We run a chain of limb-fitting clinics that fit hand prostheses, keep them in order and pay for their repair.
For people who have lost all five digits but kept the palm and wrist, we need a powered partial-hand prosthesis with its forearm band.

1. 300 a year, each for one wearer. The first is a left hand: the limb is about 57 x 42 mm at the wrist, 69 mm across the palm and 80 mm long beyond the cuff line.
2. All five digits close under power. The hand must look and feel at ease on the 70 mm ball that we train with, and it must also point and pinch.
3. The thumb works against the side of the index finger and opposite the fingers, positions at least 80° apart. Once set, it stays there against 8 N sideways at its tip. The wearer's other hand is sound.
4. 10 N at every digit's tip, and full closing within 1.5 s. A held grip must not drain the battery.
5. It carries 5 kg hung on any finger close to its knuckle, and 20 kg over all four.
6. At most 90 mm across the knuckles, 95 mm from knuckle to fingertip, and 650 g with the band.
7. The wrist stays free to bend by 60°.
8. The wearer steers it with two muscles, one at the little-finger edge of the palm and one on the back of the hand.
9. Eight hours of daily use on one charge, at the 7.4 V that our test benches supply. The wearer changes the batteries, which are charged off the arm.
10. Worn against sweating skin, in ordinary dust: IP40.
11. A clinic changes a damaged digit in ten minutes with hand tools, without opening the wiring.
12. This is a premium product; function comes before price. The maker is a small precision workshop. It cannot laminate composites, and this volume will not pay for hardened injection tools.

# The design

**Where five motors can live**

The limb decides the layout. It fills the palm, and with the knuckles on a natural line only about 24 mm is left between its end and the little knuckle. A gearmotor strong enough for a digit is about 28 mm long, so it can't stand there. Motors on the forearm would have to pull cables past a wrist that bends 60°. At about 32 mm from the wrist's axis that bend changes the cable's path by 33 mm, far more than a finger's own stroke. So each digit carries its motor in its first phalanx, and the palm holds no motor.

A grip must hold without draining the battery. A plain planetary drive would need its current all the time: 0.667 A through 10 ohm is 4.4 W in each motor. A worm with a lead angle of 5° locks itself as long as the friction in the mesh stays above about 0.08. It wastes more than half the power while moving, and I accept that.

The motor lies along the digit and turns the worm directly. The worm walks round a bronze sector that is fixed to the hand and takes the phalanx with it. The sector is part of a 46-tooth wheel of module 0.5, with its axis 14.4 mm from the worm's. Motor, bearings and worm end 36.6 mm from the knuckle, which allows middle joints at 46, 42 and 40 mm. In the shorter fingers the motor stands into the fork, so I hollow the neck of the outer phalanx to pass it. The longest finger reaches about 85 mm.

**10 N at the tip in 1.5 s**

I take a coreless 10 mm motor of 4 mNm/A and a 30:1 gearhead, so 1380:1 in all. At the 0.67 A limit and an estimated efficiency of 0.34 the knuckle gets 0.667 x 0.004 x 1380 x 0.34 = 1.25 Nm. It turns at 72°/s, so 90° takes 1.25 s. A 24:1 gearhead would be faster but would leave only about 6.7 N at the end of an open long finger. At 36:1 closing would take just over 1.5 s. The thumb has no middle joint and is shorter, so 24:1 suits it: 1.0 Nm, over 16 N at its pad, and 75° in 0.84 s.

The middle joint follows the knuckle by a cord. A rigid bar can't bend round the parts in its way; a 0.5 mm braided cord runs in a channel on the palm side of the motor and behind a guide pin. It winds on a rib of the fixed wheel, so over the whole travel the middle joint turns 1.09 times as far as the knuckle. Each of its two legs sees up to 90 N at stall in the fist, against a strength of 350 N. A hexagonal pin with eccentric grooves holds the cord's eyes and sets its length. An extension spring opens the joint.

Stall puts 1.25 Nm / 11.54 mm = 108 N on the mesh and along the worm. A thrust ball bearing of 350 N static on each side of the worm takes it. The worm is hardened stainless steel, and the wheel is bronze with teeth that rise round the worm. The phalanges are milled from 7075, because the wall beside the motor must carry the finger, and it is 1.45 mm thick and only 0.7 to 0.85 mm where the leads' groove crosses it. The outer phalanges are sintered nylon. That needs no tool and makes the hollow shapes in one piece.

The silicone covers are moulded at each finger's bend round the 70 mm ball, so they are relaxed in that grip. This costs a mould for each finger. It also means that the spring must straighten the cover: 28 Nmm in the open finger, against an estimated 16 Nmm from the 0.8 mm wall over the joint.

**A thumb set by the other hand**

A sixth motor could swing the thumb. Then all motors at stall would draw 4.0 A through a battery connector of 3.5 A, and the thumb's root would grow. The wearer has a sound hand, so I use a friction hinge. A wave washer presses two bronze faces with 500 N. At a friction of 0.17 and mean radii of 3.5 and 5.8 mm they hold 0.79 Nm, which is 9.8 N at the open thumb's tip, 81 mm from the axis. The bracket's corners meet the steel post after 95°.

**Hanging 20 kg on a limb**

A silicone socket with a zip lies on the skin. Round it goes a stiff frame that bears on it all round and narrows toward the wrist. A carbon laminate would be lighter for its strength, but this shop can't make one. The frame is sintered nylon, printed to each wearer's shape. Its wall is roughly 2 mm and more round the limb, but little over 1 mm beside the little knuckle. A stepped aluminium plate, 4 mm thick, spreads the finger loads. It is bedded in epoxy and held by four M3 screws driven from inside. Each finger stands on a milled block with two M2 screws.

**Current past moving joints**

A wire across the knuckle would flex through 90° in every grip. Instead, rolling contacts run on gold-plated tracks on the wheel's flanks, two contacts for each pole. The digit's base ends in a plug, so one M3 grub screw from the palm side frees a finger, plug and all.

Ten motor cores and four for the electrodes leave through a rubber bellows over the back of the wrist. Its 17 folds hold 97 mm in reserve, and the harness lies in flat waves that hold 73 mm. The wrist takes 33 mm when it bends toward the palm. Bent backward, it squeezes the bellows by as much, and by 40 mm on the outer side, 38 mm from the wrist's axis. Each fold is 4 mm long with two walls of 0.8 mm, so it closes by 2.4 mm at most: seven folds would give only 17 mm, and 17 give 41 mm. That makes the bellows 80 mm long, 40 mm more than with seven folds, and the band sits that much further up the forearm. Each long strap is cut to the arm there.

The band carries the controller and two 800 mAh lithium-polymer cells in series, each in its own shell. A battery goes in toe first and swings under a catch. All five motors at stall take 3.3 A. The controller senses stall from the current, so there are no encoders.

**Putting it together**

Worm and bearings go on the motor's shaft on the bench, and the stack slides into the phalanx from its far end. Then come wheel, contacts and knuckle rod. The shroud snaps over the rod's ends and shuts it in. Plate and post are screwed into the frame through the wrist's opening before the socket goes in. Each lead is plugged to the loom outside that opening, coiled and clipped in place. The band's connector is pushed in last and held by one screw.

**Against the list**

- Fit to the limb: met. Inside, the socket measures about 57 x 42 mm at the wrist, 69 mm across the palm and 82 mm in length, for a limb of 80 mm. The 70 mm ball, pointing and pinching: laid out as poses in the model; grip and comfort to be tested.
- Thumb: 95° against 80°, met. 9.8 N against 8 N by calculation. It rests on the assumed friction, so it is to be tested, and a clinic can reset it with a hex key and a pin spanner.
- Tip force: the thumb meets it. The fingers, fully open, miss it at their outermost ends. There the cord turns the middle joint about 1.5 times as fast as the knuckle, so a long finger's lever with the coupled joint is 85 + 1.5 x 38.5 = 143 mm: less 42 Nmm for the spring, (1250 - 42) / 143 = 8.4 N, 16% short. The ring finger, 4 mm shorter, gives 8.7 N there. At the middle of the long finger's pad the lever is 126 mm, and it gives 9.6 N. The cord's path must turn the middle joint more slowly near the open end, and the gearhead must lie between 30:1 and 36:1. Both have to be worked out together, and they cost closing time. The efficiency is an estimate, so all this is to be tested.
- Closing: 1.25 s at 30:1, met by calculation. With the higher ratio it must stay within 1.5 s; to be tested. Holding without current: the efficiency that I assume for the worm, 0.44, means a friction of about 0.10 against the 0.08 that it needs. To be tested, also under vibration.
- 5 kg on a finger: 50 N at 25 mm loads the mesh no more than stall does. The M2 screws and, at 20 kg, the nylon frame are to be proof-loaded.
- Width about 79 mm against 90 and reach about 85 mm against 95: met. Mass: about 570 g against 650 by estimate, ball included, to be weighed.
- Wrist: met by calculation toward the palm, with 97 mm of fold for 33 mm. Bent backward it isn't shown: the folds can close by 17 x 2.4 = 41 mm at most, for 40 mm on their outer side. The bellows needs a few more folds or thinner walls. Whether they close that far, and bow outward as they must, is to be tested.
- Two muscle sites: met, with an electrode in the socket at each.
- Eight hours at 7.4 V: 800 mAh allows 100 mA on average. With 30 mA for the electronics, that leaves 560 mAh, roughly 1,000 full grips if each stall lasts 0.3 s; to be tested. The other hand changes a battery at its catch, without tools; the charger has yet to be chosen.
- IP40: missed at the knuckles. Beside the 3 mm wheel, the phalanx's slot leaves (5.4 - 3) / 2 = 1.2 mm open toward the palm, where a 1 mm wire must not enter. The slot needs a shield; then all of it is to be tested. There are no seals, so this hand must stay out of water.
- Sweat: open. The anchor nuts touch the skin, and their 303 steel can give off nickel there; they must be 316L or titanium. Silicone and electrodes are to be tested in sweat.
- Digit change: one screw and a plug; to be timed.
- Cost: not costed.

Two weak spots follow from my choices. The worm can't yield and there is no clutch: prying back the tip of a nearly open finger with more than 350 x 11.5 / 143 = 28 N exceeds the thrust bearing's rating. And 50 N sideways on a fingertip puts about 325 MPa on the short bore of the wheel's hub. Both end in a damaged digit. It comes off with one screw, but that is no cure: before release the drive needs a clutch or a larger thrust bearing, and the hub a longer bore or a stronger alloy.

The locked worm is also a danger: if battery or controller fails, the fingers stay shut round a rail or another person's hand. They need a release that the wearer's other hand can work without power or tools; its place has to be worked out, and it may cost width.

The new cord path, gearhead, bellows, slot shield, anchor-nut metal, overload protection, hub and release aren't in the model that follows; all of them must be built and tested before the first hand is delivered.

design.py (build123d, millimetres) builds the pieces and their assembly, and ends with product, the parts list, where each made piece names the folder of its shop programs. Its other words: bodies: what moves as one, the first standing still; joins: how the copies of a body hold; joints: a tree, each at 0 in the pose drawn; holds_by: the pair that keeps a setting, or hand, or load; loose: taken away before the rest moves; flexible: thin and springy; stops: copies that meet at the end of a range; couples: gears, screws, belts and cables; springs: their two ends; cables: drawn only; order: each copy with the way it comes from, and how far; show: about six seconds of the product at work; stands: false if it is held, hung or bolted down; mounted: what a wall, door or bench holds; prop: only held or worked on; carries: the load of its use; yearly: how many are made in a year; spec: the ratings, loads, sizes and flows of such a product; drives: what moves each axis; tools: tool points with their payload. Part 1 of 4:

FILE: design.py
"""Powered partial-hand prosthesis: left hand, four fingers and a thumb, with its forearm band.

Z runs along the hand, X across the palm toward the little finger, Y toward the back of the hand.
A digit has three frames: base (origin on the knuckle axis), first (the same, turned by the flexion)
and outer (origin on the middle joint).
"""
import functools
import math
from bisect import bisect
from collections import namedtuple
from itertools import accumulate

from build123d import *


Digit = namedtuple("Digit", "name seat fan flex length size splay", defaults=[0])
Tip = namedtuple("Tip", "rows wrinkle crown pad")
Rib = namedtuple("Rib", "x0 x1 y0 z0 y1 z1 n0 n1 skew")

# ---------------------------------------------------------------- axes and pose
OPEN, FINGER_TRAVEL, THUMB_TRAVEL, SWING_TRAVEL = 25, 90, 75, 95  # flexion counts from the block's normal
COUPLING, REST = 1.09, 11  # middle joint per knuckle degree, and its angle in the open finger
PITCH, INDEX_X = 19, -18.5
LIFT = 39.2  # the heights of hand, frame and socket count from here, so that the band's lower end is at 0
LENGTHS = {"Long": 46, "Medium": 42, "Short": 40}
FINGERS = [Digit(name, (INDEX_X + k * PITCH, y, z + LIFT), fan, flex, LENGTHS[size], size, splay) for k, (name, y, z, fan, splay, flex, size) in enumerate([
    ("index", -7.5, 234, -5, 0, 28.5, "Long"), ("middle", -4.5, 236.5, -3, 0, 35.5, "Long"),
    ("ring", -7, 230.5, 2.5, 0, 41.5, "Medium"), ("little", -10, 221.5, 0, 3, 51.5, "Short")])]  # splay: the little finger's block is turned outward on its pad
THUMB = Digit("thumb", (-16, -35, 188 + LIFT), 8, 51, LENGTHS["Medium"], "Medium")  # its seat lies on the swing axis
THUMB_HEADING, THUMB_RISE, THUMB_SWUNG = -41, 15, 12  # swung: from the middle of its travel toward the side pinch
DIGITS = [*FINGERS, THUMB]
BALL_D, BALL_AT = 70, (-17.5, -55, 257 + LIFT)

# ---------------------------------------------------------------- worm drive
MODULE, TEETH, LEAD_ANGLE, PRESSURE_ANGLE, BACKLASH = 0.5, 46, 5, 20, 0.06
GEARHEAD, THUMB_GEARHEAD, EFFICIENCY = 30, 24, 0.34  # efficiency: two planetary stages 0.81, the greased worm 0.44, its bearings 0.95
VOLTS, MOTOR_OHMS, TORQUE_PER_AMP = 7.4, 10, 0.004  # the motor's constant is in N m per A
IDLE_AMPS, RATED_AMPS, SENSE_OHMS, SENSE_VOLTS = 0.05, 0.25, 0.3, 0.2  # idle: a finger that closes on nothing
LIMIT_AMPS = SENSE_VOLTS / SENSE_OHMS
WHEEL_R = MODULE * TEETH / 2 / math.cos(math.radians(LEAD_ANGLE))
LEAD = math.pi * MODULE / math.cos(math.radians(LEAD_ANGLE))
CENTRES = 14.4  # knuckle axis to motor axis
THROAT_R = 3.6  # pitch radius of the wheel's hob; it is over the worm's, so that the lines of contact stay off the teeth's ends
WORM_D, WORM_ROOT_D, WORM_HALF, WORM_TIP_GAP, WORM_NECK_D, WORM_BORE = 6.7, 4.4, 3, 0.3, 4.1, 7.1
BEARING_BORE, JOURNAL_D = 3, 2.97
THRUST_D, THRUST_W, THRUST_RACE = 6, 2.8, 0.8  # an F3-6M on each side of the worm
THRUST_Z, TAIL_THRUST_Z = 4.6, -4.2  # the grip's thrust points at the motor; a push on the digit's back points at the tail
TAIL_BUSH_D, TAIL_BUSH_OVERSIZE, TAIL_BUSH_LENGTH, TAIL_FLANGE_D, TAIL_FLANGE_T = 4.5, 0.03, 2.3, 6.6, 0.5
TAIL_BUSH_Z = TAIL_THRUST_Z - THRUST_W
TAIL_SEAT_Z = TAIL_BUSH_Z - TAIL_FLANGE_T
WORM_PLATE_T, WORM_PLATE_CHAMFER, WORM_PLATE_Z = 1.2, 0.5, THRUST_Z + THRUST_W
MOTOR_D, MOTOR_BORE, GEARHEAD_LENGTH, MOTOR_LENGTH, MOTOR_Z = 10, 10.1, 12, 12 + 16, WORM_PLATE_Z + WORM_PLATE_T
MOTOR_FLOOR = WORM_PLATE_Z - 0.1  # the worm plate stops on the thrust bearing, so the worm has no end play
SHAFT_D, SHAFT_FLAT, SHAFT_OUT, SHAFT_PLAY, SHAFT_CHAMFER = 1.5, 0.55, 2.5, 0.025, 0.15  # flat: from the shaft's axis
WORM_START, WORM_END = TAIL_BUSH_Z - TAIL_BUSH_LENGTH, MOTOR_Z - 0.1
WORM_SOCKET, WORM_MOUTH_D, WORM_PILOT_D, WORM_PILOT = 2.7, 1.9, 2 * (SHAFT_FLAT + SHAFT_PLAY), 5.7  # under the socket the pilot hole takes the broach's chips
TERMINAL_X, TERMINAL_Y, TERMINAL_H = 2, 3, 1.2

# ---------------------------------------------------------------- knuckle block, wheel sector and contacts
BLOCK_W, BLOCK_FRONT, BLOCK_BACK, BLOCK_TOP, BLOCK_BOTTOM = 16, -3.5, 17.5, -5, -10
NOTCH_W, NOTCH_H, NOTCH_DEPTH, NOTCH_R = 2.6, 2.2, 3, 1.3
BLOCK_SCREWS, BLOCK_HEAD_D, BLOCK_HEAD_H = [(5.5, 4.5), (-5.5, 13.5)], 4, 2.2
NOSE_Y, NOSE_CHAMFER, LIP_W, LIP_BACK = -5.2, 1.5, 11, -3.6  # the thumb's block; the lip on its nose stops the closing thumb
RECESSES, RECESS_DEPTH, RECESS_FLOOR = [(2.3, 5.3), (6.8, 11.5)], 1, -8.6  # in each flank of the thumb's block: y from, to
THUMB_SCREWS = [(5, 6), BLOCK_SCREWS[1]]  # the front one stands behind the web between two recesses
HEEL_CHAMFER = 2.2  # clears the swing's washers
LEAD_HOLE_Y, LEAD_HOLE_D, LEAD_WAY_D = 11, 2.8, 3.5  # through the plate and through the frame; both pass the lead's plug
JACK_D, JACK_KEY_D, JACK_KEY_Y, JACK_PLAY = 3, 1.5, 1.7, 0.03  # the keyhole for the socket that a digit plugs into
PLUG_W, PLUG_BACK, PLUG_PITCH, PLUG_PIN_D, PLUG_PIN_LENGTH = 4.6, 12.3, 1.27, 0.4, 2.5
PLUG_TONGUE_W, PLUG_TONGUE_T, PLUG_TONGUE_FROM = 3, 0.7, 5.5  # locates the plug under the foot
PLUG_TAG_Y, PLUG_TAG_W, PLUG_TAG_T = 10.5, 1, 0.3  # behind the wheel, each tag stands against the inner face of a track's tail
LOCK_Z, LOCK_LENGTH, LOCK_HOLE_D = -7.5, 10, 3.1  # the M3 grub screw that locks a digit
KEEL_W, KEEL_FRONT, KEEL_BACK, KEEL_BOTTOM, KEEL_R, KEEL_PLAY = 5, -1.7, 4.3, -9.7, 1.5, 0.05
FOOT_W, FOOT_BACK, FOOT_TOP = 15, 8.5, -3.7
WHEEL_W, WHEEL_RIM_R, SECTOR_FROM, SECTOR_TO, WHEEL_NOSE_Z = 3, WHEEL_R + 1.2 * MODULE, 10, 125, 0
BOSS_D, BOSS_W = 4.4, 4.9  # the wheel's hub, with 0.3 of end play between the bushes; 50 N across a fingertip puts 325 MPa on its bore
ROD_D, ROD_LENGTH, ROD_SEAT_D, ROD_CATCH, ROD_PLAY = 3, 14, 3.02, 0.6, 0.1  # the rod is pushed in by hand, and the shroud shuts it in
BUSH_D, BUSH_OVERSIZE, BUSH_LENGTH, BUSH_FLANGE_D, BUSH_FLANGE_T = 4.5, 0.04, 3, 6, 0.6
FILM_T, FILM_BACK, FILM_MARGIN = 0.3, 9.6, 0.15
TRACK_T, TRACK_R, TRACK_BACK, TRACK_TAIL_H, TRACK_HOLE_D = 0.3, 4.8, 11.2, 1.2, 5
CONTACT_D, CONTACT_TIP_D, CONTACT_R, CONTACT_ANGLES = 1.5, 0.9, 4.1, (-48, -16)  # two rolling contacts a pole, either of which carries the motor

# ---------------------------------------------------------------- tendon
TENDON_D, TENDON_X = 0.5, 1.9  # braided UHMWPE, 350 N; each of its two legs takes 50 N at the rated tip force, and 90 N at stall in the fist
ANCHOR_R, ANCHOR_ANGLE, ANCHOR_D = 6.6, -3, 1.5  # the hole in the wheel through which it is threaded
DRUM_R, DRUM_T, DRUM_FROM, DRUM_TO = 5.8, 0.7, 18, 118  # it winds on a rib of each flank, which also walls it off from the track
GUIDE_D, GUIDE_LENGTH, GUIDE_Y, GUIDE_BACK = 1.5, 10, 6.9, 14  # a pin, so far before the middle joint, keeps it off the cover
TENDON_PIN_R, TENDON_PIN_ANGLE, TENDON_PIN_FLATS, TENDON_PIN_LENGTH, TENDON_PIN_GRIP = 6.2, -28, 3, 10, 0.05
TENDON_SEAT_D, TENDON_SEAT_W, TENDON_THROW, TENDON_SET = 1.8, 0.9, 0.3, 60  # the pin's grooves are eccentric: its six positions set the length over 0.6; set: the throw's angle to the bone
TENDON_BOSS_R, TENDON_TIE_ANGLE, TENDON_NOTCH_R = 3.3, 72, 2  # tie: where the neck leaves the boss for the body; notch: in the fork's cheeks; the pin is pushed out through it

# ---------------------------------------------------------------- first phalanx
BARREL_W, BARREL_PALM, BARREL_BACK, BARREL_BACK_R, BARREL_PALM_R = 13, 5.5, 20.6, 5, 1.5
BARREL_STEP = [(5.5, 14), (11, 7), (22, 7)]  # where the barrel narrows to the lugs
LUG_W, LUG_R, LOBE_AT, LOBE_R, WAIST_R = 10, 3.3, (3, 7.6), 5.2, 1.7
TAIL_BACK, TAIL_END, TAIL_R = 19.2, -9.4, 2.5
SLOT_W, SLOT_R, SLOT_FLOOR, SLOT_FROM, SLOT_END = 5.4, 2.2, 12.4, -7.2, 9.8  # room for the wheel
TENDON_FLOOR, TAIL_FLOOR = 8.7, 10.2  # the higher floor under the tail keeps the bush's seat a whole ring
MID_Y, END_Y, END_R, FORK_W, FORK_DEPTH, FORK_SLOPE = 11.3, 12.7, 7.1, 10.4, 8, 4  # the middle joint
WAY_W, WAY_DEPTH, WAY_Y, WAY_HOLE_Y, WAY_HOLE_D = 1, 0.6, 8.6, 15.5, 1.5  # motor leads
GREASE_HOLE_D, GREASE_HOLE_Z = 2, 4.5  # in each flank, beside the worm
WAY_HOLE_Z = MOTOR_Z + MOTOR_LENGTH + 1
PIN_D, PIN_SEAT_D, PIN_LENGTH, SPRING_PIN_LENGTH = 2, 2.03, 14, 8  # the pins are set with retaining compound
STOP_PIN_R, STOP_PIN_ANGLE = 5.5, 18  # carries the spring and stops the outer phalanx

# ---------------------------------------------------------------- outer phalanx
TONGUE_W, HUB_R, NECK_PALM, BODY_FROM, MOTOR_ROOM, SPRING_PIN_AT = 10, 3.1, -4.8, 9, 0.25, (-5.3, 30.5)
MOTOR_SWEEP = (0, 12, 24)  # so many degrees short of the fist, the neck passes the motor's end
SPRING_D, SPRING_WIRE, SPRING_COILS, SPRING_FREE, SPRING_SLOT_W = 4.6, 0.65, 29, 21.5, 5  # 7 N and 28 N mm in the open finger, against 16 N mm from its cover; 15 N in the fist
SPRING_TENSION = 3.5  # N of initial tension, wound into the closed coils
RUNNING_HOLE_D, GLUED_HOLE_D = 2.3, 2.1  # for a pin of 2 in sintered nylon

# ---------------------------------------------------------------- covers
# Rows: half width; y, z on the palm side; y, z on the back; fullness of the palm and the back half.
COVER_WALL, COVER_FULLER = 1.2, (2.2, 0.3)  # fuller: round the fork the room is squarer than the skin
FLEX_WALL, FLEX_FULLER, FLEX_RIBS = 0.8, (0.6, 0), range(3, 7)  # over the middle joint the skin is thin and loose
SEAM_W, SEAM_H, CROSS_SEAM = 0.5, 0.15, 11  # along both flanks of a finger, and round its palm side, so far before the middle joint
PAD_AT, PAD_TILT, PAD_ROWS = (-12.85, 34.8), 9, [(0, 3.7, 3.6), (0.3, 4.2, 4.1), (2, 4.9, 4.7)]  # the flat oval of a fingertip; rows: depth, half width, half length
SLEEVE_ROWS = [(7.7, 4.1, 14, 21.8, 11.5, 4.8, 3), (7.6, 4.3, 20, 21.7, 19, 4.8, 3)]  # first frame
BULGE_ROWS = [(7.7, -7, -13, 10.4, -10, 4.8, 3), (8.4, -8.1, -9, 10.5, -7, 4, 3)]  # from the middle joint
KNUCKLE_HALF, KNUCKLE_R, CREASE = 8.6, 10.6, 8.5
TIP_ROWS = [(8.3, -7.5, 7.5, 9.4, 7, 3.2, 2.7), (7.3, -6.9, 14, 6.3, 15, 2.8, 2.5), (6.8, -7.2, 18.3, 4.6, 19.8, 2.6, 2.4),
            (7.2, -8.4, 22.5, 4.8, 24.3, 2.6, 2.3), (6.9, -10.1, 26, 2.9, 28.8, 2.6, 2.2), (6.5, -12.1, 29, -1.1, 32.5, 2.8, 2.4),
            (6.2, -13, 32.5, -3.5, 35.5, 3, 2.6), (5.4, -12.5, 36, -5.7, 39, 2.8, 2.5), (4.1, -11.7, 38.7, -7.5, 40.4, 2.4, 2.3),
            (0.4, -10, 40.7, -9.6, 40.9, 2, 2)]  # outer frame
WRINKLE_ROWS = [(7.1, -7.5, 19.6, 5.2, 21.2, 2.6, 2.4), (7, -7.8, 20.8, 4.7, 22.4, 2.6, 2.4)]  # a ridge before the end joint, outside only
SLIM_TIP_ROWS = [(8.3, -8.5, 8, 9, 6.5, 3.2, 3), (7, -8.8, 14, 5.3, 14.5, 2.8, 2.5), (6.7, -8.8, 18.2, 3.6, 19.8, 2.6, 2.4),
                 (7.1, -10.1, 22.7, 4.1, 25.1, 2.6, 2.3), (6.8, -10.8, 26.2, 2.7, 29.1, 2.6, 2.2), (6.4, -11.9, 29.3, -0.7, 32.8, 2.8, 2.3),
                 (6.1, -12.6, 32.7, -2.7, 35.8, 2.8, 2.4), (5.2, -11.6, 36.4, -4.7, 39.4, 2.6, 2.3), (3.6, -10.8, 39.2, -6.7, 41, 2.3, 2.2),
                 (0.4, -9.2, 41.4, -8.8, 41.6, 2, 2)]  # the little finger's tip is slimmer and more pointed
SLIM_WRINKLE_ROWS = [(6.8, -9.2, 19.7, 3.7, 21.5, 2.6, 2.4), (7, -9.7, 21.2, 4, 23.3, 2.6, 2.4)]
TIP, SLIM_TIP = Tip(TIP_ROWS, WRINKLE_ROWS, KNUCKLE_R, PAD_AT), Tip(SLIM_TIP_ROWS, SLIM_WRINKLE_ROWS, 10.3, (-12.2, 34.9))
THUMB_ROWS = [(7.7, 4.2, 13.6, 21.9, 9.5, 4.8, 3), (7.7, 4.3, 19.4, 22.2, 18.8, 4.8, 3), (8.5, 3.6, 21, 23.2, 20.6, 3.8, 3),
              (8.5, 4.1, 28, 23.6, 28, 3.6, 2.8), (8.2, 4.2, 34, 22.8, 34, 4, 2.7), (8.3, 3.9, 45, 22.4, 46, 4.4, 2.7),
              (7.9, 4.6, 50, 20.8, 50.5, 3, 2.5), (7.3, 5, 54, 17.4, 54, 3, 2.6), (6.5, 5.4, 59.5, 14.8, 60.5, 3, 2.6),
              (5, 6.6, 64, 12.8, 64.5, 2.6, 2.4), (0.4, 9.7, 66.1, 10.1, 66.1, 2, 2)]  # first frame
THUMB_BOSS_AT, THUMB_BOSS_W, THUMB_BOSS_R, THUMB_BOSS_CORNER = (14, 26), 19.2, 7, 3  # the round swelling on each flank

# ---------------------------------------------------------------- knuckle shrouds
SHROUD_WALL, SHROUD_R, SHROUD_CORNER, SHROUD_TOP, SHROUD_BOSS_D = 1.2, 22.2, 4.5, (18.5, 12.5), 6
THUMB_SHROUD_W, THUMB_SHROUD_R = 18.8, 23.6
THUMB_SHROUD_SIDE = [(-4.4, -4.8), (2, -4.8), (2, -7), (12, -7), (12, -8.8), (16, -8.8), (18, -6), (26, -6), (26, 15), (-3.6, 12),
                     (-3.6, 1.5), (-4.4, -0.5)]
LEDGE_FROM, LEDGE_PLAY = 6.2, 0.05  # the thumb shroud's front ledges, on the digit's foot

# ---------------------------------------------------------------- thumb rotator, in the thumb's base frame
SWING_Z, SWING_SHAFT_D, SWING_PLAY = -16.5, 5, 0.04
BRACKET_FRONT, BRACKET_LEG, BRACKET_BACK, BRACKET_T, BRACKET_R, CRADLE_R = 1.5, 12, 16, 4, 7, 4.65
BRACKET_TAPPED, BRACKET_DRILLED = 4.8, 5.8  # M2
RELIEF_D, RELIEF_DEPTH = 9, 0.3  # in the leg's back, so that the drag washer rubs on a wide ring
GROOVE_W, GROOVE_DEPTH, GROOVE_OPEN = 1.5, 1.1, 4.5  # the thumb's leads run under the block and drop into the cap
POST_R, POST_W, POST_DEPTH, POST_FILLET, POST_GROOVE_W, POST_GROOVE_TOP = 4.3, 17, 11.5, 1.6, 2.5, -3.3
POST_SCREW_X, POST_SCREW_Y, POST_SCREW_LEAN, POST_SCREW_GRIP, POST_SCREW_LENGTH = 4, 8, 30, 3.5, 8  # they lean toward the wrist, for the driver
POST_TAPPED, POST_DRILLED, POST_SPOT_D, POST_SPOT = 5, 6, 3.5, 1.05  # each hole starts on a spot face square to it
FRICTION_T, FRICTION_D, DRAG_T, DRAG_D, PRESSURE_T, PRESSURE_D = 0.5, 8.4, 1, 14, 1, 15  # a bronze washer on each face of the bracket's leg
WAVE_GAP, WAVE_T, WAVE_D, WAVE_BORE = 1.5, 0.8, 14, 5.3  # pressed by 0.15 it gives 500 N; at a friction of 0.17 the swing holds 0.8 N m
DISC_D, DISC_T, DISC_CHAMFER = 16.6, 5.8, 0.4
SPANNER_D, SPANNER_SPAN = 2, 11  # two holes for a pin spanner
WAVE_Y = BRACKET_BACK + DRAG_T
DISC_Y = WAVE_Y + WAVE_GAP + PRESSURE_T
SHAFT_HEAD_D, SHAFT_HEAD_H, SWING_FLATS, KEY_PLAY = 6.5, 7.5, 3.8, 0.03  # two flats key the washers
CAP_D, CAP_COLLAR, CAP_DOME_D, CAP_DOME_R, CAP_LENGTH, CAP_PIP_D = 12, 6, 11, 5, 10.5, 2.4
CAP_GAP, CAP_BORE, COIL_ROOM_D, COIL_ROOM_H = 0.2, 6.4, 10.4, 4.8  # the thumb's leads lie coiled in the cap
POST_FACE = -math.hypot(BLOCK_W / 2, BLOCK_BOTTOM - BRACKET_T - SWING_Z) * math.cos(
    math.atan2(BLOCK_W / 2, BLOCK_BOTTOM - BRACKET_T - SWING_Z) + math.radians(SWING_TRAVEL / 2))  # below the axis: the bracket's corners stop on it

# ---------------------------------------------------------------- frame, plate and socket
# Rows: z; x from, to; y from, to; fullness of the palm and the back half; skew toward the ball of the thumb.
FRAME_ROWS = [(127, -32, 33, -26, 25, 2.1, 2.1, 0), (138, -33, 34, -27, 26, 2.1, 2.2, 0), (151, -37, 38, -30, 27, 2.3, 2.3, 0.03),
              (165, -37, 41, -30, 26, 2.4, 2.4, 0.1), (181, -38, 43, -29, 24, 2.5, 2.4, 0.13), (194, -41, 45, -26, 21, 2.9, 2.3, 0.11),
              (203, -39, 47.3, -21, 19.3, 4, 2.7, 0.03), (211, -33, 48.3, -15.8, 18.3, 8, 3.25, -0.025), (218, -30, 48.3, -12.5, 18, 10, 3.85, -0.05),
              (226, -29, 48.2, -11.3, 18, 10, 3.9, -0.05), (233, -28, 47.9, -10.6, 17.6, 9, 4, -0.045),
              (240, -26, 47, -9, 13, 8, 4, -0.02)]
HUMP_ROWS = [(129, -20, 20, 8, 36, 2, 3.6, -0.02), (151, -18, 22, 6, 33.5, 2, 3.6, -0.02), (167, -15, 22, 4, 29, 2, 2.8, 0),
             (183, -8, 18, 2, 20, 2, 2, 0)]  # over the wrist connector
GUARD_ROWS = [(-34, -5, 4, 3, 17, 3, 2.5, 0), (-22, -8, 7.5, 0, 20.5, 4, 2.6, 0), (-12, -9.7, 9.7, -3, 23.4, 6, 3.3, 0),
              (-2, -9.8, 9.8, -3.5, 23.9, 6, 4.2, 0), (8, -9.8, 9.8, -3.5, 23.9, 6, 4.2, 0), (10.5, -9.7, 9.7, -3.5, 23.8, 6, 4.3, 0)]  # behind each of the three higher knuckles, base frame
GUARD_GAP, GUARD_SEPTUM_Y, GUARD_EDGE = 0.3, 16.5, [(-1.5, -10), (-1, -5), (3.5, 8), (8, 10.5)]
FLANK_EDGE, FLANK_R = [(-2.6, -10), (-2.2, -3), (1.5, 12.5), (13, 12.5), (27, 3)], 5  # the rim of the flank that guards the little knuckle
MOUTH_R, MOUTH_GAP = 2.5, 0.4  # a bay's round corners before its block
FRAME_WALL, DECK_Z, DECK_T, TRIM_Z, TRIM_TILT = 2.5, 203 + LIFT, 3, 141.5 + LIFT, (-3, 10)
CHAMBER_Z = 189 + LIFT  # up to here the frame lies on the socket; above is the room for leads and screws
CHANNEL_ROWS = [(157, -6.5, 14, 14, 28, 8, 8, -0.02), (168, -5, 12.5, 14, 24.4, 8, 6, 0.03), (180, -4, 12, 12, 21.9, 8, 6, 0.07),
                (192, -4, 12, 10, 18.6, 8, 6, 0.07)]  # the leads' way down the back of the socket
LOOM_D, LOOM_LENGTH, LOOM_NOSE = 2.6, 5, (1.6, 2.5)  # plug and socket at the end of each lead
COMB_AT, COMB_PITCH, COMB_H, COMB_BARB, LEADS = (4, 12.5, 199 + LIFT), 4, 4, 0.3, 7  # clips on the chamber's back wall hold the mated pairs
SLACK_AT, SLACK_R, SLACK_PITCH = (-6, -1, 202 + LIFT), 10.5, 1.15  # uncoiled, each lead hangs out of the wrist's opening and is plugged there by hand
MOUND_ROWS = [(-18, -32, 28, -29, 29, 2, 2, 0), (-8, -30, 26, -27, 27, 2, 2, 0), (-1, -23, 19, -19, 19, 2, 2, 0), (3.5, -16, 12, -13, 13, 2.2, 2.2, 0),
              (7, -10.5, 6.5, -9, 9, 2.6, 2.6, 0), (8.6, -7, 3, -7, 7, 3, 3, 0)]  # the ball of the thumb, round the post
MOUND_AT, MOUND_TILT, MOUND_TOP = (-2, 6.5, -9.5), (-8, -30, 0), -4.8  # in the post's frame
PLATE_T, PLATE_FRONT, PLATE_BACK, PLATE_RISER, PLATE_FILLET, GLUE_GAP = 4, -0.5, 16, 5, 2.2, 0.1
PLATE_TAPPED, PLATE_DRILLED = 7.5, 9  # M2; those over a riser are blind
PLATE_SCREWS, PLATE_SCREW_Y = [(0, 0), (-0.5, 0), (-3, 0), (-3, 8)], 3.5  # under each block: x, and the lean toward the wrist's opening
PLATE_SCREW_GRIP, PLATE_SCREW_LENGTH, PLATE_BOSS_D, DRIVER_WAY, WASHER = 6, 10, 11, 28, (7, 3.2, 0.5)  # washer: ISO 7089 M3
SOCKET_ROWS = [(105, -28, 29, -22, 21, 2.1, 2.1, 0), (117, -30, 32, -24, 23, 2.1, 2.1, 0), (129, -30, 32, -25, 23, 2.1, 2.1, 0),
               (139, -31, 32, -25, 23, 2.1, 2.2, 0), (151, -34, 35, -27, 22.5, 2.3, 2.3, 0.03), (165, -34, 38, -24, 22, 2.2, 2.3, 0.06),
               (179, -34, 40, -18.5, 20, 2.1, 2.1, 0.06), (190, -33, 40, -16, 17.5, 2.2, 2.1, 0.06), (197, -23, 29, -11, 11, 2.2, 2.2, 0.04),
               (200, -8, 17, -5, 5, 2, 2, 0.03)]
FRAME_ROWS, HUMP_ROWS, CHANNEL_ROWS, SOCKET_ROWS = ([(z + LIFT, *row) for z, *row in rows] for rows in (FRAME_ROWS, HUMP_ROWS, CHANNEL_ROWS, SOCKET_ROWS))
SOCKET_WALL, CUFF_Z, CUFF_TILT = 2.4, 116 + LIFT, (0, 2)
FRAME_SCREWS = [(149.5 + LIFT, -32), (162.5 + LIFT, 20), (156 + LIFT, 222)]  # height, and angle round the frame
DISH_D, DISH_H, DISH_TOP_D, DISH_SUNK, FRAME_SCREW_LENGTH = 8.6, 2, 7.6, 1, 6
NUT_BARREL_D, NUT_FLATS, NUT_TOP, NUT_FLANGE_D, NUT_FLANGE_T, NUT_DEPTH = 6, 5, 1.2, 13, 1.6, 7.4  # depths under the frame's skin
NUT_TAPPED, NUT_DRILLED, NUT_PAD_D, NUT_PAD_SLOPE, NUT_CLAMPS = 4.7, 5.5, 15, 2, 1.8  # the nut is closed toward the skin, and lies flush in a pad of the socket
ELECTRODES, ELECTRODE_SIZE, ELECTRODE_PROUD = [(176 + LIFT, -8), (175 + LIFT, 125)], (12, 20, 3), 0.2
DOME_D, DOME_H, DOME_PITCH, POCKET_FLOOR, POCKET_WALL = 4.4, 2, 6.4, 1, 1.5  # only the domes pass through the socket
ZIP_AT, ZIP_W, ZIP_LENGTH, ZIP_T = (131 + LIFT, 196), 6, 28, 2.4
ZIP_TAPE_HEIGHTS, ZIP_TAPE_ANGLE, ZIP_TAPE = [z + LIFT for z in (118.5, 128, 138, 148)], 20, (0.95, 1.45)  # between these depths its tapes reach 5 into the silicone on each side

# ---------------------------------------------------------------- forearm band; its origin is the top of the controller
BAND_AT, BAND_TILT = (-7.57, 42.01, 83.67), (8, 8, 0)
CASE_W, CASE_T, CASE_H, CASE_WALL, CASE_R = 35, 13, 75, 1.5, 2.5
NECK_W, NECK_T, NECK_H, SPIGOT_W, SPIGOT_T, SPIGOT_H, DUCT_W, DUCT_T = 30, 10, 14, 27, 8, 4.5, 23, 5
NECK_FLANGE, NECK_PLAY, LID_T, LID_REBATE = 0.8, 0.1, 1.2, 0.7  # the neck hangs in a slot of the case
BELLOWS_W, BELLOWS_T, BELLOWS_RIBS, BELLOWS_PITCH, BELLOWS_SHIFT, CUFF_H = 32, 12, 17, 4, -5, 6
# Half a fold and a cuff, outside and inside: height, and depth under the crest. The folds hold 97 of reserve and close by 41; 60 degrees at the wrist take 33, and 40 on the outer side.
FOLD, FOLD_ROOM = [(0.3, 3.7), (0.55, 3.2), (0.65, 1.1), (1, 0.35), (1.6, 0)], [(0.45, 4.5), (1, 4.1), (1.35, 3.3), (1.45, 1.2), (1.75, 0.8)]
CUFF = [(0, 0.5), (0.6, 0), (4.4, 0)]
BARB, BARB_FROM, BARB_TO = 0.8, 1.8, 3.8  # round each spigot, from its root
GRIP_Z, GRIP_H, GRIP_WINDOW, LEAD_BUSH = 7, 3, 3.6, (3.3, 2.4, 1.5)  # the window passes the board's plug; bush: diameter, bore, length
HARNESS_D, MEANDERS, MEANDER_R, MEANDER_ANGLE = 2.4, 3, 8, 100  # the harness is heat-set in flat waves, which hold 73 of reserve and draw it back in
HARNESS_CORE_D, HARNESS_LAYERS = 0.4, [(0.3, 4), (0.7, 10)]  # AWG 30; for each layer its radius and its count of cores
BELLOWS_H = 2 * CUFF_H + BELLOWS_RIBS * BELLOWS_PITCH
CONNECTOR_H, COLLAR_H, CONNECTOR_SCREW_Z, CONNECTOR_PAD, INSERT_BOSS = 16, 3, 9.5, 1.4, (7, 3)  # boss: diameter, depth; the board's plug passes under it
WRIST_PLUG_TAIL, WRIST_PLUG_FLANGE, WRIST_PLUG_NOSE = 2.8, 1, (17.5, 2.4, 4)
WRIST_SOCKET, WRIST_SOCKET_EARS, WRIST_SOCKET_Z = (20, 4.4, 6), (23, 1.5), CONNECTOR_H + WRIST_PLUG_FLANGE
BOARD_W, BOARD_H, BOARD_T, BOARD_R, BOARD_Y, BOARD_HOLE_D = 30, 70, 1.2, 1, -3.4, 2.4
BOARD_TOP = BOARD_Y + BOARD_T
BOARD_HOLES = [(x, z) for x in (-11.5, 11.5) for z in (-22, -66)]
KEY_AT, KEY_D, KEY_PROUD, KEY_RING_D, LAMP_AT, LAMP_D, SWITCH_W, SWITCH_H = (9, -14), 5, 1, 9, (-9, -14), 2, 6, 3.5  # on the far side
HARNESS_SOCKET, HARNESS_SOCKET_AT, HARNESS_PLUG_END = (16, 3, 7.6), (0, -5.7), -1.1  # JST SH with its plug
HARNESS_Y = BOARD_TOP + HARNESS_SOCKET[1] / 2
CELL_SOCKET, CELL_SOCKET_AT = (11.5, 2.4, 7), (0, -64.5)  # Molex Pico-Lock with its plug
HINGE_X, HINGE_Y, HINGE_ROD_D, HINGE_LUG_R, HINGE_LUG_H = 19.8, -3, 2, 2.2, 5
HINGE_LENGTH = 67  # the rod is bonded in the case's eyes and free in the holder's
HOLDER_ANGLES = {1: 66, -1: 42}  # little-finger side, thumb side
TRAY_FROM, TRAY_TO, TRAY_UNDER, TRAY_RIM, TRAY_WALL, TRAY_FOOT, TRAY_R, TRAY_EDGE = 2.6, 36, -5, 0, 1.5, 10, 3.5, 1
TRAY_END, TRAY_CHEEK, CHEEK_DROP, HEAD_WALL = -75.5, 2, 7, 1.4  # from so far under its head, the tray's sides rise to guide the battery
PACK_W, PACK_T, PACK_H, PACK_WALL, PACK_R = 30, 9, 68, 1, 3
PACK_HEAD, PACK_LIGHT, PACK_LIGHT_Z = 3, (2.6, 1.2), 7  # head: its wall, which holds the catch's notch
CELL_SIZE, CELL_CONTACT = (26, 6.6, 46), (8, 4, 5)
CATCH_W, CATCH_T, CATCH_BARB, CATCH_NOTCH, CATCH_LEDGE, CATCH_SLIT, PACK_PLAY = 10, 1.4, 0.8, 1.5, 2, 0.6, 0.3
CATCH_RELIEF = 0.7  # the notch runs out through the battery's back, so much deeper there, and passes under the barb as the battery swings in
CATCH_SWEEP_R, CATCH_SWEEP, CATCH_STRAIGHT = 7, 72, 0.3  # the tab curls up over this radius and angle; it opens the catch with 8 N
TOE_W, TOE_T, TOE_H, TOE_PLAY = 20, 1.4, 1.6, 0.35  # the lip that holds a battery's lower end
BAR_AT, BAR_R, BAR_BOSS_R, WING_FROM, WING_TO, WING_EDGE = (40, -12.5), 1.5, 2.4, 2, -65, 0.6
STRAP_W, STRAP_T, STRAP_TOP, STRAP_R, STRAP_ARC, STRAP_HEADING = 38, 1.5, -13, 30, 50, 224
STRAP_LEAD_IN, STRAP_RUN_OUT, STRAP_LAP = 10, 20, 49  # lap: degrees of the arc that the free end covers
STRAP_CORNER = (14, 11)  # cut off each corner of the free end: along and across
TAPE_T, TAPE_FROM = 1.5, 3  # hook and loop, from so far behind the buckle's bar; they meet over 13 cm2
BUCKLE_SPAN, BUCKLE_W, BUCKLE_T, BUCKLE_RAIL = 18.5, 43, 6, 4.4
BUCKLE_BODY, BUCKLE_PLATE = (4.2, 14.3), (9, 38, 1)  # body: from, to; the release plate on it: long, wide, proud

CORE_D, CORE_COLOURS = 0.5, {1: "red rubber", -1: "black rubber"}
LEAD_IN, RUBBER_GRIP, SIDES = 0.3, 0.2, (-1, 1)  # grip: a side, of rubber that is stretched over something
ABOVE = (Align.CENTER, Align.CENTER, Align.MIN)
BELOW = (Align.CENTER, Align.CENTER, Align.MAX)


# ================================================================ geometry helpers
def turned(y, z, angle):
    """A point of the YZ plane, turned about X."""
    a = math.radians(angle)
    return y * math.cos(a) - z * math.sin(a), y * math.sin(a) + z * math.cos(a)


def across(y=0.0):
    """The XZ plane at y, with its normal along -Y."""
    return Plane.XZ.offset(-y)


def block(x0, x1, y0, y1, z0, z1):
    """A box between six planes."""
    return Solid.make_box(abs(x1 - x0), abs(y1 - y0), abs(z1 - z0), Plane((min(x0, x1), min(y0, y1), min(z0, z1))))


def rod(d, start, way, length):
    """A cylinder from a point along a direction."""
    return Solid.make_cylinder(d / 2, length, Plane(start, z_dir=way))


def cross_hole(d, y, z, width=40):
    """A cylinder along X, centred on the digit's middle plane."""
    return rod(d, (-width / 2, y, z), (1, 0, 0), width)


def lead_in(d, mouth, way):
    """The cone that chamfers the mouth of a hole."""
    return Solid.make_cone(d / 2 + LEAD_IN, d / 2 - LEAD_IN, 2 * LEAD_IN, Plane(mouth, z_dir=way))


def corners_near(shape, *points):
    """The vertices of a sketch that lie nearest to the given points."""
    return [shape.vertices().sort_by_distance((*p, 0))[0] for p in points]


def rib_point(r, t):
    """The point at angle t on a rib: a full ellipse from the palm point (y0, z0) to the back point (y1, z1)."""
    n = r.n1 if math.sin(t) > 0 else r.n0
    u, v = (math.copysign(abs(round(w, 12)) ** (2 / n), w) for w in (math.cos(t), math.sin(t)))
    half = (r.x1 - r.x0) / 2
    return Vector(r.x0 + half * (1 + u), r.y0 + (r.y1 - r.y0) * (1 + v) / 2 + r.skew * half * u, r.z0 + (r.z1 - r.z0) * (1 + v) / 2)


def rib_wire(r, seam=False, steps=10):
    """A rib as two splines, back and palm, through evenly spaced points; with a seam, a small ridge joins them on each flank."""
    edges, span = [], Vector(0, r.y1 - r.y0, r.z1 - r.z0)
    size = min(1, span.length / 4) if seam else 0
    for half, way in ((0, 1), (1, -1)):
        fine = [rib_point(r, math.pi * (half + k / 120)) for k in range(121)]
        run = [0, *accumulate((b - a).length for a, b in zip(fine, fine[1:]))]
        spots = [(bisect(run, s := run[-1] * k / steps) - 1, s) for k in range(1, steps)]
        aside = span.normalized() * (way * size * SEAM_W / 2)
        points = [fine[0] + aside, *(fine[i] + (fine[i + 1] - fine[i]) * ((s - run[i]) / (run[i + 1] - run[i])) for i, s in spots), fine[-1] + aside]
        tangent = span.normalized() * (way * run[-1] / steps)
        edges.append(Edge.make_spline(points, [tangent, -tangent], parameters=list(range(steps + 1)), scale=False))
        if seam:
            edges.append(Edge.make_spline([points[-1], fine[-1] - Vector(way * size * SEAM_H, 0, 0), fine[-1] - aside]))
    return Wire(edges)


def eased(ribs, count):
    """Ribs at even steps, on curves that pass through the given ones without overshoot."""
    steps = [math.hypot(max(abs(b.z0 - a.z0), abs(b.z1 - a.z1)), max(abs(b[i] - a[i]) for i in (0, 1, 2, 4))) for a, b in zip(ribs, ribs[1:])]
    rates = [[(v - u) / h for u, v in zip(a, b)] for a, b, h in zip(ribs, ribs[1:], steps)]
    slopes = [rates[0], *([2 * p * q / (p + q) if p * q > 0 else 0 for p, q in zip(a, b)] for a, b in zip(rates, rates[1:])), rates[-1]]
    run, out = [0, *accumulate(steps)], []
    for i in range(count):
        s = run[-1] * i / (count - 1)
        k = min(bisect(run, s), len(steps)) - 1
        t, h = (s - run[k]) / steps[k], steps[k]
        out.append(Rib(*((1 + 2 * t) * (1 - t) ** 2 * a + t * (1 - t) ** 2 * h * p + t * t * (3 - 2 * t) * b + t * t * (t - 1) * h * q
                         for a, b, p, q in zip(ribs[k], ribs[k + 1], slopes[k], slopes[k + 1]))))
    return out


def hull(ribs, count=16, seam=False, steps=10):
    """A smooth solid through ribs."""
    return Solid.make_loft([rib_wire(r, seam, steps) for r in eased(ribs, count)])


def inset(ribs, wall):
    """The ribs of the room inside a wall; they draw in further where the outline slopes."""
    out = []
    for k, r in enumerate(ribs):
        a, b = ribs[max(k - 1, 0)], ribs[min(k + 1, len(ribs) - 1)]
        span = Vector(0, r.y1 - r.y0, r.z1 - r.z0).normalized()
        palm, back = Vector(0, b.y0 - a.y0, b.z0 - a.z0), Vector(0, b.y1 - a.y1, b.z1 - a.z1)
        run = (palm + back).length / 2
        left, right = (wall * min(math.hypot(1, (b[i] - a[i]) / run), 1.6) for i in (0, 1))
        p, q = (span * (wall / max(w.normalized().cross(span).length, 0.6)) for w in (palm, back))
        out.append(r._replace(x0=r.x0 + left, x1=r.x1 - right, y0=r.y0 + p.Y, z0=r.z0 + p.Z, y1=r.y1 - q.Y, z1=r.z1 - q.Z))
    return out


def run_out(ribs, by=1.0):
    """Ribs whose first lies lower, so that a room opens through the end."""
    return [ribs[0]._replace(z0=ribs[0].z0 - by, z1=ribs[0].z1 - by), *ribs[1:]]


def level_ribs(rows):
    return [Rib(x0, x1, y0, z, y1, z, n0, n1, skew) for z, x0, x1, y0, y1, n0, n1, skew in rows]


def digit_ribs(rows, angle=0, y=0, z=0):
    return [Rib(-w, w, *(a + b for a, b in zip((y, z, y, z), turned(y0, z0, angle) + turned(y1, z1, angle))), n0, n1, 0) for w, y0, z0, y1, z1, n0, n1 in rows]


@functools.cache
def fine_ribs(rows):
    return eased(level_ribs(rows), 200)


def on_skin(rows, z, angle):
    """A place on a lofted skin: Z points out of it, Y up along it."""
    ribs = fine_ribs(tuple(rows))
    k = min(range(2, len(ribs) - 2), key=lambda i: abs(ribs[i].z0 - z))
    t = math.radians(angle)
    around = rib_point(ribs[k], t + 0.03) - rib_point(ribs[k], t - 0.03)
    up = rib_point(ribs[k + 2], t) - rib_point(ribs[k - 2], t)
    normal = around.cross(up).normalized()
    return Plane(rib_point(ribs[k], t), x_dir=Vector(0, 0, 1).cross(normal), z_dir=normal).location


def at(place, x=0.0, y=0.0, z=0.0):
    """A point of a frame, in the product's coordinates."""
    return [round(v, 4) for v in (place * Pos(x, y, z)).position]


def along(place, x=0.0, y=0.0, z=0.0):
    """A direction of a frame, in the product's coordinates."""
    return [round(v, 6) for v in ((place * Pos(x, y, z)).position - place.position).normalized()]


# ================================================================ where things stand
SWING = Pos(THUMB.seat) * Rot(0, 0, THUMB_HEADING) * Rot(90 - THUMB_RISE, 0, 0) * Rot(0, 0, 180 + THUMB.fan)  # Y is the swing axis
POST = SWING * Rot(0, -THUMB_SWUNG, 0)
BAND = Pos(BAND_AT) * Rot(BAND_TILT)
BELLOWS = BAND * Pos(0, 0, NECK_H)
CONNECTOR = BELLOWS * Pos(BELLOWS_SHIFT, 0, BELLOWS_H)
BOARD = BAND * Pos(0, BOARD_Y, -CASE_H / 2) * Rot(-90, 0, 0) * Rot(0, 0, 180)
SCREW_SEATS = [on_skin(FRAME_ROWS, *spot) for spot in FRAME_SCREWS]
PLATE_SCREW_SEATS = [Pos(d.seat) * Rot(0, d.fan, 0) * Pos(x, PLATE_SCREW_Y, BLOCK_BOTTOM - PLATE_T) * Rot(0, 180 + lean, 0) * Pos(0, 0, PLATE_SCREW_GRIP)
                     for d, (x, lean) in zip(FINGERS, PLATE_SCREWS)]
POST_HOLES = [Pos(s * POST_SCREW_X, POST_SCREW_Y, -POST_DEPTH) * Rot(180 + POST_SCREW_LEAN, 0, 0) for s in SIDES]  # in the post's frame
POST_SCREW_SEATS = [POST * hole * Pos(0, 0, POST_SCREW_GRIP) for hole in POST_HOLES]
CONNECTOR_SEAT = CONNECTOR * Pos(0, SPIGOT_T / 2 + CONNECTOR_PAD + DISH_SUNK, CONNECTOR_SCREW_Z) * Rot(-90, 0, 0)
ELECTRODE_SEATS = [on_skin(SOCKET_ROWS, *spot) for spot in ELECTRODES]
ZIP = on_skin(SOCKET_ROWS, *ZIP_AT)
COMB_SEATS = [Pos(COMB_AT) * Pos((k - (LEADS - 1) / 2) * COMB_PITCH, 0, 0) for k in range(LEADS)]
MEANDER_X = MEANDER_R * (1 - math.cos(math.radians(MEANDER_ANGLE)))
CONTACTS_AT = [turned(CONTACT_R, 0, angle) for angle in CONTACT_ANGLES]
WORM_SHOULDERS = [Pos(0, 0, THRUST_Z), Pos(0, 0, TAIL_THRUST_Z) * Rot(180, 0, 0)]
ANCHOR_AT = turned(ANCHOR_R, 0, ANCHOR_ANGLE)
STOP_PIN_AT = turned(0, STOP_PIN_R, -STOP_PIN_ANGLE)  # from the middle joint
TENDON_PIN_AT = turned(0, TENDON_PIN_R, -TENDON_PIN_ANGLE)

def base(d):
    return SWING * Pos(0, 0, -SWING_Z) if d is THUMB else Pos(d.seat) * Rot(0, d.fan, 0) * Rot(0, 0, d.splay)


def first(d):
    return base(d) * Rot(d.flex, 0, 0)


def tip(d):
    return SLIM_TIP if d.size == "Short" else TIP


def bend(d):
    return REST + COUPLING * (d.flex - OPEN)


def middle(d):
    return first(d) * Pos(0, MID_Y, d.length)


def outer(d):
    return middle(d) * Rot(bend(d), 0, 0)


def motor_axis(d):
    return first(d) * Pos(0, CENTRES, 0)


def worm_place(d):
    """The worm, turned so that its groove takes the wheel's tooth."""
    return motor_axis(d) * Rot(0, 0, (TEETH * d.flex - 90) % 360)


def crosswise(place, y, z, length):
    """A pin drawn along Z from 0, laid across a digit and centred."""
    return place * Pos(-length / 2, y, z) * Rot(0, 90, 0)


def sideways(place, side, x, y=0.0, z=0.0):
    """A piece drawn along Z, pointing out of the digit's left or right flank."""
    return place * Pos(side * x, y, z) * Rot(0, side * 90, 0)


def spring_ends(d):
    """The return spring's two ends, on the faces of its pins."""
    a, b = Vector(at(middle(d), 0, *STOP_PIN_AT)), Vector(at(outer(d), 0, *SPRING_PIN_AT))
    way = (b - a).normalized()
    return a + way * PIN_D / 2, b - way * PIN_D / 2


def spring_length(d):
    a, b = spring_ends(d)
    return (b - a).length


def spring_place(d):
    a, b = spring_ends(d)
    return Plane(a, z_dir=b - a).location


def holder_place(side):
    return BAND * Pos(side * HINGE_X, HINGE_Y, 0) * Rot(0, 0, -side * HOLDER_ANGLES[side])


def pack_place(side):
    """A battery: its origin is the middle of the lower end of its back."""
    return holder_place(side) * Pos(side * (TRAY_FROM + TRAY_TO) / 2, TRAY_UNDER + TRAY_WALL, TRAY_FOOT - CASE_H)


# ================================================================ knuckle
def keyhole(play=0.0):
    """The section of a digit's socket: round, with a rib that clocks it."""
    with BuildSketch(mode=Mode.PRIVATE) as sketch:
        with Locations((0, LEAD_HOLE_Y)):
            Circle(JACK_D / 2 - play)
        SlotArc(Edge.make_line((0, LEAD_HOLE_Y), (0, LEAD_HOLE_Y + JACK_KEY_Y)), JACK_KEY_D - 2 * play)
    return sketch.sketch


def plain_block(screws):
    """What the fingers' and the thumb's blocks share: the keel's pocket, the keyhole and the screws' holes."""
    half = BLOCK_W / 2
    with BuildPart(mode=Mode.PRIVATE) as part:
        add(block(-half, half, BLOCK_FRONT, BLOCK_BACK, BLOCK_BOTTOM, BLOCK_TOP))
        with BuildSketch(Plane.XY.offset(BLOCK_BOTTOM)):
            with Locations((0, (KEEL_FRONT + KEEL_BACK) / 2)):
                RectangleRounded(KEEL_W + 2 * KEEL_PLAY, KEEL_BACK - KEEL_FRONT + 2 * KEEL_PLAY, KEEL_R)
            add(keyhole())
        extrude(amount=BLOCK_TOP - BLOCK_BOTTOM, mode=Mode.SUBTRACT)
        chamfer(part.faces().sort_by(Axis.Z)[-1].inner_wires().sort_by(Axis.Y)[0].edges(), LEAD_IN)
        with Locations(*[(x, y, BLOCK_TOP) for x, y in screws]):
            CounterBoreHole(1.1, BLOCK_HEAD_D / 2, BLOCK_HEAD_H)
    return part.part


def lock_hole():
    """The grub screw bears on its floor."""
    return rod(LOCK_HOLE_D, (0, BLOCK_FRONT + LOCK_LENGTH, LOCK_Z), (0, -1, 0), 2 * LOCK_LENGTH)


def make_knuckle_block():
    with BuildPart() as part:
        add(plain_block(BLOCK_SCREWS))
        with BuildSketch(Plane.XY.offset(BLOCK_BOTTOM)), Locations((BLOCK_W / 2, BLOCK_FRONT)):
            RectangleRounded(2 * NOTCH_W, 2 * NOTCH_DEPTH, NOTCH_R)
        extrude(amount=NOTCH_H, mode=Mode.SUBTRACT)
        add(lock_hole(), mode=Mode.SUBTRACT)
    return part.part


def lip_top():
    """The height at which the lobes of the closed thumb pass over the front edge of its block."""
    y, z = turned(*LOBE_AT, OPEN + THUMB_TRAVEL)
    return round(z - math.sqrt(LOBE_R ** 2 - (NOSE_Y - y) ** 2), 2)


def thumb_recesses():
    with BuildSketch(mode=Mode.PRIVATE) as sketch:
        for y0, y1 in RECESSES:
            with Locations((0, (y0 + y1) / 2)), GridLocations(BLOCK_W + 2 * RECESS_DEPTH, 1, 2, 1):
                RectangleRounded(4 * RECESS_DEPTH, y1 - y0, NOTCH_R)
    return sketch.sketch


def make_thumb_block():
    with BuildPart() as part:
        add(plain_block(THUMB_SCREWS))
        with BuildSketch(Plane.YZ):
            Polygon((BLOCK_FRONT, BLOCK_TOP), (NOSE_Y, BLOCK_TOP), (NOSE_Y, BLOCK_BOTTOM + NOSE_CHAMFER), (NOSE_Y + NOSE_CHAMFER, BLOCK_BOTTOM), (BLOCK_FRONT, BLOCK_BOTTOM), align=None)
        extrude(amount=BLOCK_W / 2, both=True)
        chamfer(part.faces().sort_by(Axis.Y)[-1].edges().sort_by(Axis.Z)[0], HEEL_CHAMFER)
        add(block(-LIP_W / 2, LIP_W / 2, NOSE_Y, LIP_BACK, BLOCK_TOP, lip_top()))
        extrude(Plane.XY.offset(RECESS_FLOOR) * thumb_recesses(), BLOCK_TOP - RECESS_FLOOR, dir=(0, 0, 1), mode=Mode.SUBTRACT)
        add(lock_hole(), mode=Mode.SUBTRACT)
    return part.part


def plug_tongue(play=0.0):
    with BuildSketch(mode=Mode.PRIVATE) as sketch:
        SlotArc(Edge.make_line((0, PLUG_TONGUE_FROM + PLUG_TONGUE_W / 2), (0, FOOT_BACK + 1)), PLUG_TONGUE_W - 2 * play)
    return sketch.sketch


@functools.cache
def wheel_blade():
    """The wheel sector from the side, before its teeth are cut."""
    with BuildSketch() as sketch:
        with BuildLine():
            arc = CenterArc((0, 0), WHEEL_RIM_R, SECTOR_FROM, SECTOR_TO - SECTOR_FROM)
            Polyline(arc @ 1, (BLOCK_FRONT, WHEEL_NOSE_Z), (BLOCK_FRONT, FOOT_TOP), (FOOT_BACK, FOOT_TOP), arc @ 0)
        make_face()
        fillet(corners_near(sketch, (BLOCK_FRONT, WHEEL_NOSE_Z)), 6)
    return sketch.sketch


def throat(x):
    """How far the teeth rise round the worm, at x from the wheel's middle plane."""
    return THROAT_R - math.sqrt(THROAT_R ** 2 - x ** 2)


def tooth_gap():
    """One gap between two teeth, about the Y axis: involute sections that follow the worm's round and its helix."""
    pressure = math.radians(PRESSURE_ANGLE)
    base_r = WHEEL_R * math.cos(pressure)
    involute = lambda a: math.tan(a) - a
    with BuildPart(mode=Mode.PRIVATE) as gap:
        for x in (k * (WHEEL_W + 0.2) / 4 for k in range(-2, 3)):
            width, twist = LEAD / 2 + BACKLASH - 2 * throat(x) * math.tan(pressure), x * math.tan(math.radians(LEAD_ANGLE)) / WHEEL_R
            half = lambda r: width / 2 / WHEEL_R + involute(math.acos(base_r / r)) - involute(pressure)
            radii = [WHEEL_R + throat(x) + depth * MODULE for depth in (-1.25, 0, 1.4)]
            with BuildSketch(Plane.YZ.offset(x)):
                with BuildLine():
                    lower, upper = (ThreePointArc(*[turned(r, 0, math.degrees(twist + s * half(r))) for r in radii]) for s in SIDES)
                    Line(upper @ 0, lower @ 0)
                    Line(upper @ 1, lower @ 1)
                make_face()
        loft()
    return gap.part


@functools.cache
def tendon_drum():
    with BuildSketch(mode=Mode.PRIVATE) as sketch:
        SlotArc(Edge.make_circle(DRUM_R - DRUM_T / 2, start_angle=DRUM_FROM, end_angle=DRUM_TO), DRUM_T)
    return sketch.sketch


def make_wheel_sector():
    """The digit's base: a sector of the throated worm wheel, with the hub and the tendon's drum, on a foot whose keel sits in the knuckle block."""
    with BuildPart() as part:
        extrude(Plane.YZ * wheel_blade(), WHEEL_W / 2, both=True)
        Torus(CENTRES, CENTRES - WHEEL_R - MODULE, rotation=(0, 90, 0), mode=Mode.SUBTRACT)
        gap = tooth_gap()
        add([gap.rotate(Axis.X, (k + 0.5) * 360 / TEETH) for k in range(math.ceil(SECTOR_TO * TEETH / 360) + 1)], mode=Mode.SUBTRACT)
        with BuildSketch(Plane.YZ):
            Circle(BOSS_D / 2)
            add(tendon_drum())
        extrude(amount=BOSS_W / 2, both=True)
        add(block(-FOOT_W / 2, FOOT_W / 2, BLOCK_FRONT, FOOT_BACK, BLOCK_TOP, FOOT_TOP))
        with BuildSketch(Plane.XY.offset(KEEL_BOTTOM)), Locations((0, (KEEL_FRONT + KEEL_BACK) / 2)):
            RectangleRounded(KEEL_W, KEEL_BACK - KEEL_FRONT, KEEL_R)
        extrude(amount=BLOCK_TOP - KEEL_BOTTOM)
        chamfer(part.faces().sort_by(Axis.Z)[0].edges(), LEAD_IN)
        extrude(Plane.XY.offset(BLOCK_TOP) * plug_tongue(), PLUG_TONGUE_T, dir=(0, 0, 1), mode=Mode.SUBTRACT)
        add([cross_hole(ROD_SEAT_D, 0, 0), cross_hole(ANCHOR_D, *ANCHOR_AT), rod(3, (0, BLOCK_FRONT, LOCK_Z), (0, 1, 0), LOCK_LENGTH)], mode=Mode.SUBTRACT)
        add([lead_in(ANCHOR_D, (s * WHEEL_W / 2, *ANCHOR_AT), (-s, 0, 0)) for s in SIDES], mode=Mode.SUBTRACT)
    return part.part


@functools.cache
def track_outline(back=TRACK_BACK, margin=0.0):
    """A contact track: a bright prong in front, the arc that the contacts run on, and a solder tail that stands out behind the wheel."""
    front, low = BLOCK_FRONT + FILM_MARGIN - margin, FOOT_TOP + 2 * FILM_MARGIN - margin
    with BuildSketch() as sketch:
        Circle(TRACK_R + margin)
        with Locations((front, low)):
            Rectangle(20, 20, align=Align.MIN, mode=Mode.INTERSECT)
            Rectangle(back - front, TRACK_TAIL_H + 2 * margin, align=Align.MIN)
        Circle(TRACK_HOLE_D / 2 - margin, mode=Mode.SUBTRACT)
    return sketch.sketch


def make_contact_track():
    with BuildPart() as part:
        extrude(track_outline(), TRACK_T)
    return part.part


def make_track_film():
    with BuildPart() as part:
        extrude(track_outline(FILM_BACK, FILM_MARGIN), FILM_T)
    return part.part


def on_wheel(d, side, gap, thickness):
    """A flat piece on a flank of the wheel, gap away from it."""
    return base(d) * Plane.YZ.offset(side * (WHEEL_W / 2 + gap + thickness / 2) - thickness / 2).location


def make_worm():
    spread = (WORM_D - WORM_ROOT_D) / 2 + 0.2
    mouth = WORM_TIP_GAP / 2 + spread * math.tan(math.radians(PRESSURE_ANGLE))
    with BuildSketch(Plane.XZ) as section:
        Polygon((WORM_ROOT_D / 2, -WORM_TIP_GAP / 2), (WORM_ROOT_D / 2 + spread, -mouth), (WORM_ROOT_D / 2 + spread, mouth), (WORM_ROOT_D / 2, WORM_TIP_GAP / 2), align=None)
    groove = Solid.sweep(section.sketch.face(), Wire([Edge.make_helix(LEAD, LEAD, WORM_D / 2)]), is_frenet=True)
    with BuildPart() as part:
        Cylinder(WORM_D / 2, 2 * WORM_HALF, rotation=(0, 0, 50))
        for turn in range(-3, 3):
            add(Pos(0, 0, turn * LEAD) * groove, mode=Mode.SUBTRACT)
        add([rod(d, (0, 0, z0), (0, 0, 1), z1 - z0) for d, z0, z1 in (
            (JOURNAL_D, WORM_START, TAIL_THRUST_Z), (WORM_NECK_D, TAIL_THRUST_Z, THRUST_Z), (JOURNAL_D, THRUST_Z, WORM_END))])
        ends = part.faces().filter_by(Plane.XY).sort_by(Axis.Z)
        chamfer([ends[0].edge(), ends[-1].edge()], 0.2)
        with Locations((0, 0, WORM_END)):
            CounterSinkHole(WORM_PILOT_D / 2, WORM_MOUTH_D / 2, WORM_PILOT, 90)
        extrude(Plane.XY.offset(WORM_END) * shaft_section(SHAFT_PLAY), -WORM_SOCKET, mode=Mode.SUBTRACT)
    return part.part


WORM_PLATE = [(BEARING_BORE / 2, 0), (MOTOR_BORE / 2 - 0.01 - WORM_PLATE_CHAMFER, 0), (MOTOR_BORE / 2 - 0.01, WORM_PLATE_CHAMFER),
              (MOTOR_BORE / 2 - 0.01, WORM_PLATE_T), (BEARING_BORE / 2, WORM_PLATE_T)]


def make_worm_plate():
    """The seat of the thrust bearing, and the plain bearing of the worm's driven end. Its chamfer clears the wheel."""
    return turned_part(WORM_PLATE)


TAIL_BUSH_R = (TAIL_BUSH_D + TAIL_BUSH_OVERSIZE) / 2
TAIL_BUSH = [((BEARING_BORE + TAIL_BUSH_OVERSIZE) / 2, -TAIL_BUSH_LENGTH), (TAIL_BUSH_R - 0.2, -TAIL_BUSH_LENGTH), (TAIL_BUSH_R, 0.2 - TAIL_BUSH_LENGTH),
             (TAIL_BUSH_R, -TAIL_FLANGE_T), (TAIL_FLANGE_D / 2, -TAIL_FLANGE_T), (TAIL_FLANGE_D / 2, 0), ((BEARING_BORE + TAIL_BUSH_OVERSIZE) / 2, 0)]


def make_tail_bush():
    """The plain bearing of the worm's free end; its flange seats the second thrust bearing. Its bore closes to size when it is pressed in."""
    return turned_part(TAIL_BUSH)


def shaft_section(play=0.0):
    """The gearhead's shaft with its flat."""
    with BuildSketch() as sketch:
        Circle(SHAFT_D / 2 + play)
        with Locations((SHAFT_FLAT + play, 0)):
            Rectangle(SHAFT_D, 2 * SHAFT_D, align=(Align.MIN, Align.CENTER), mode=Mode.SUBTRACT)
    return sketch.sketch
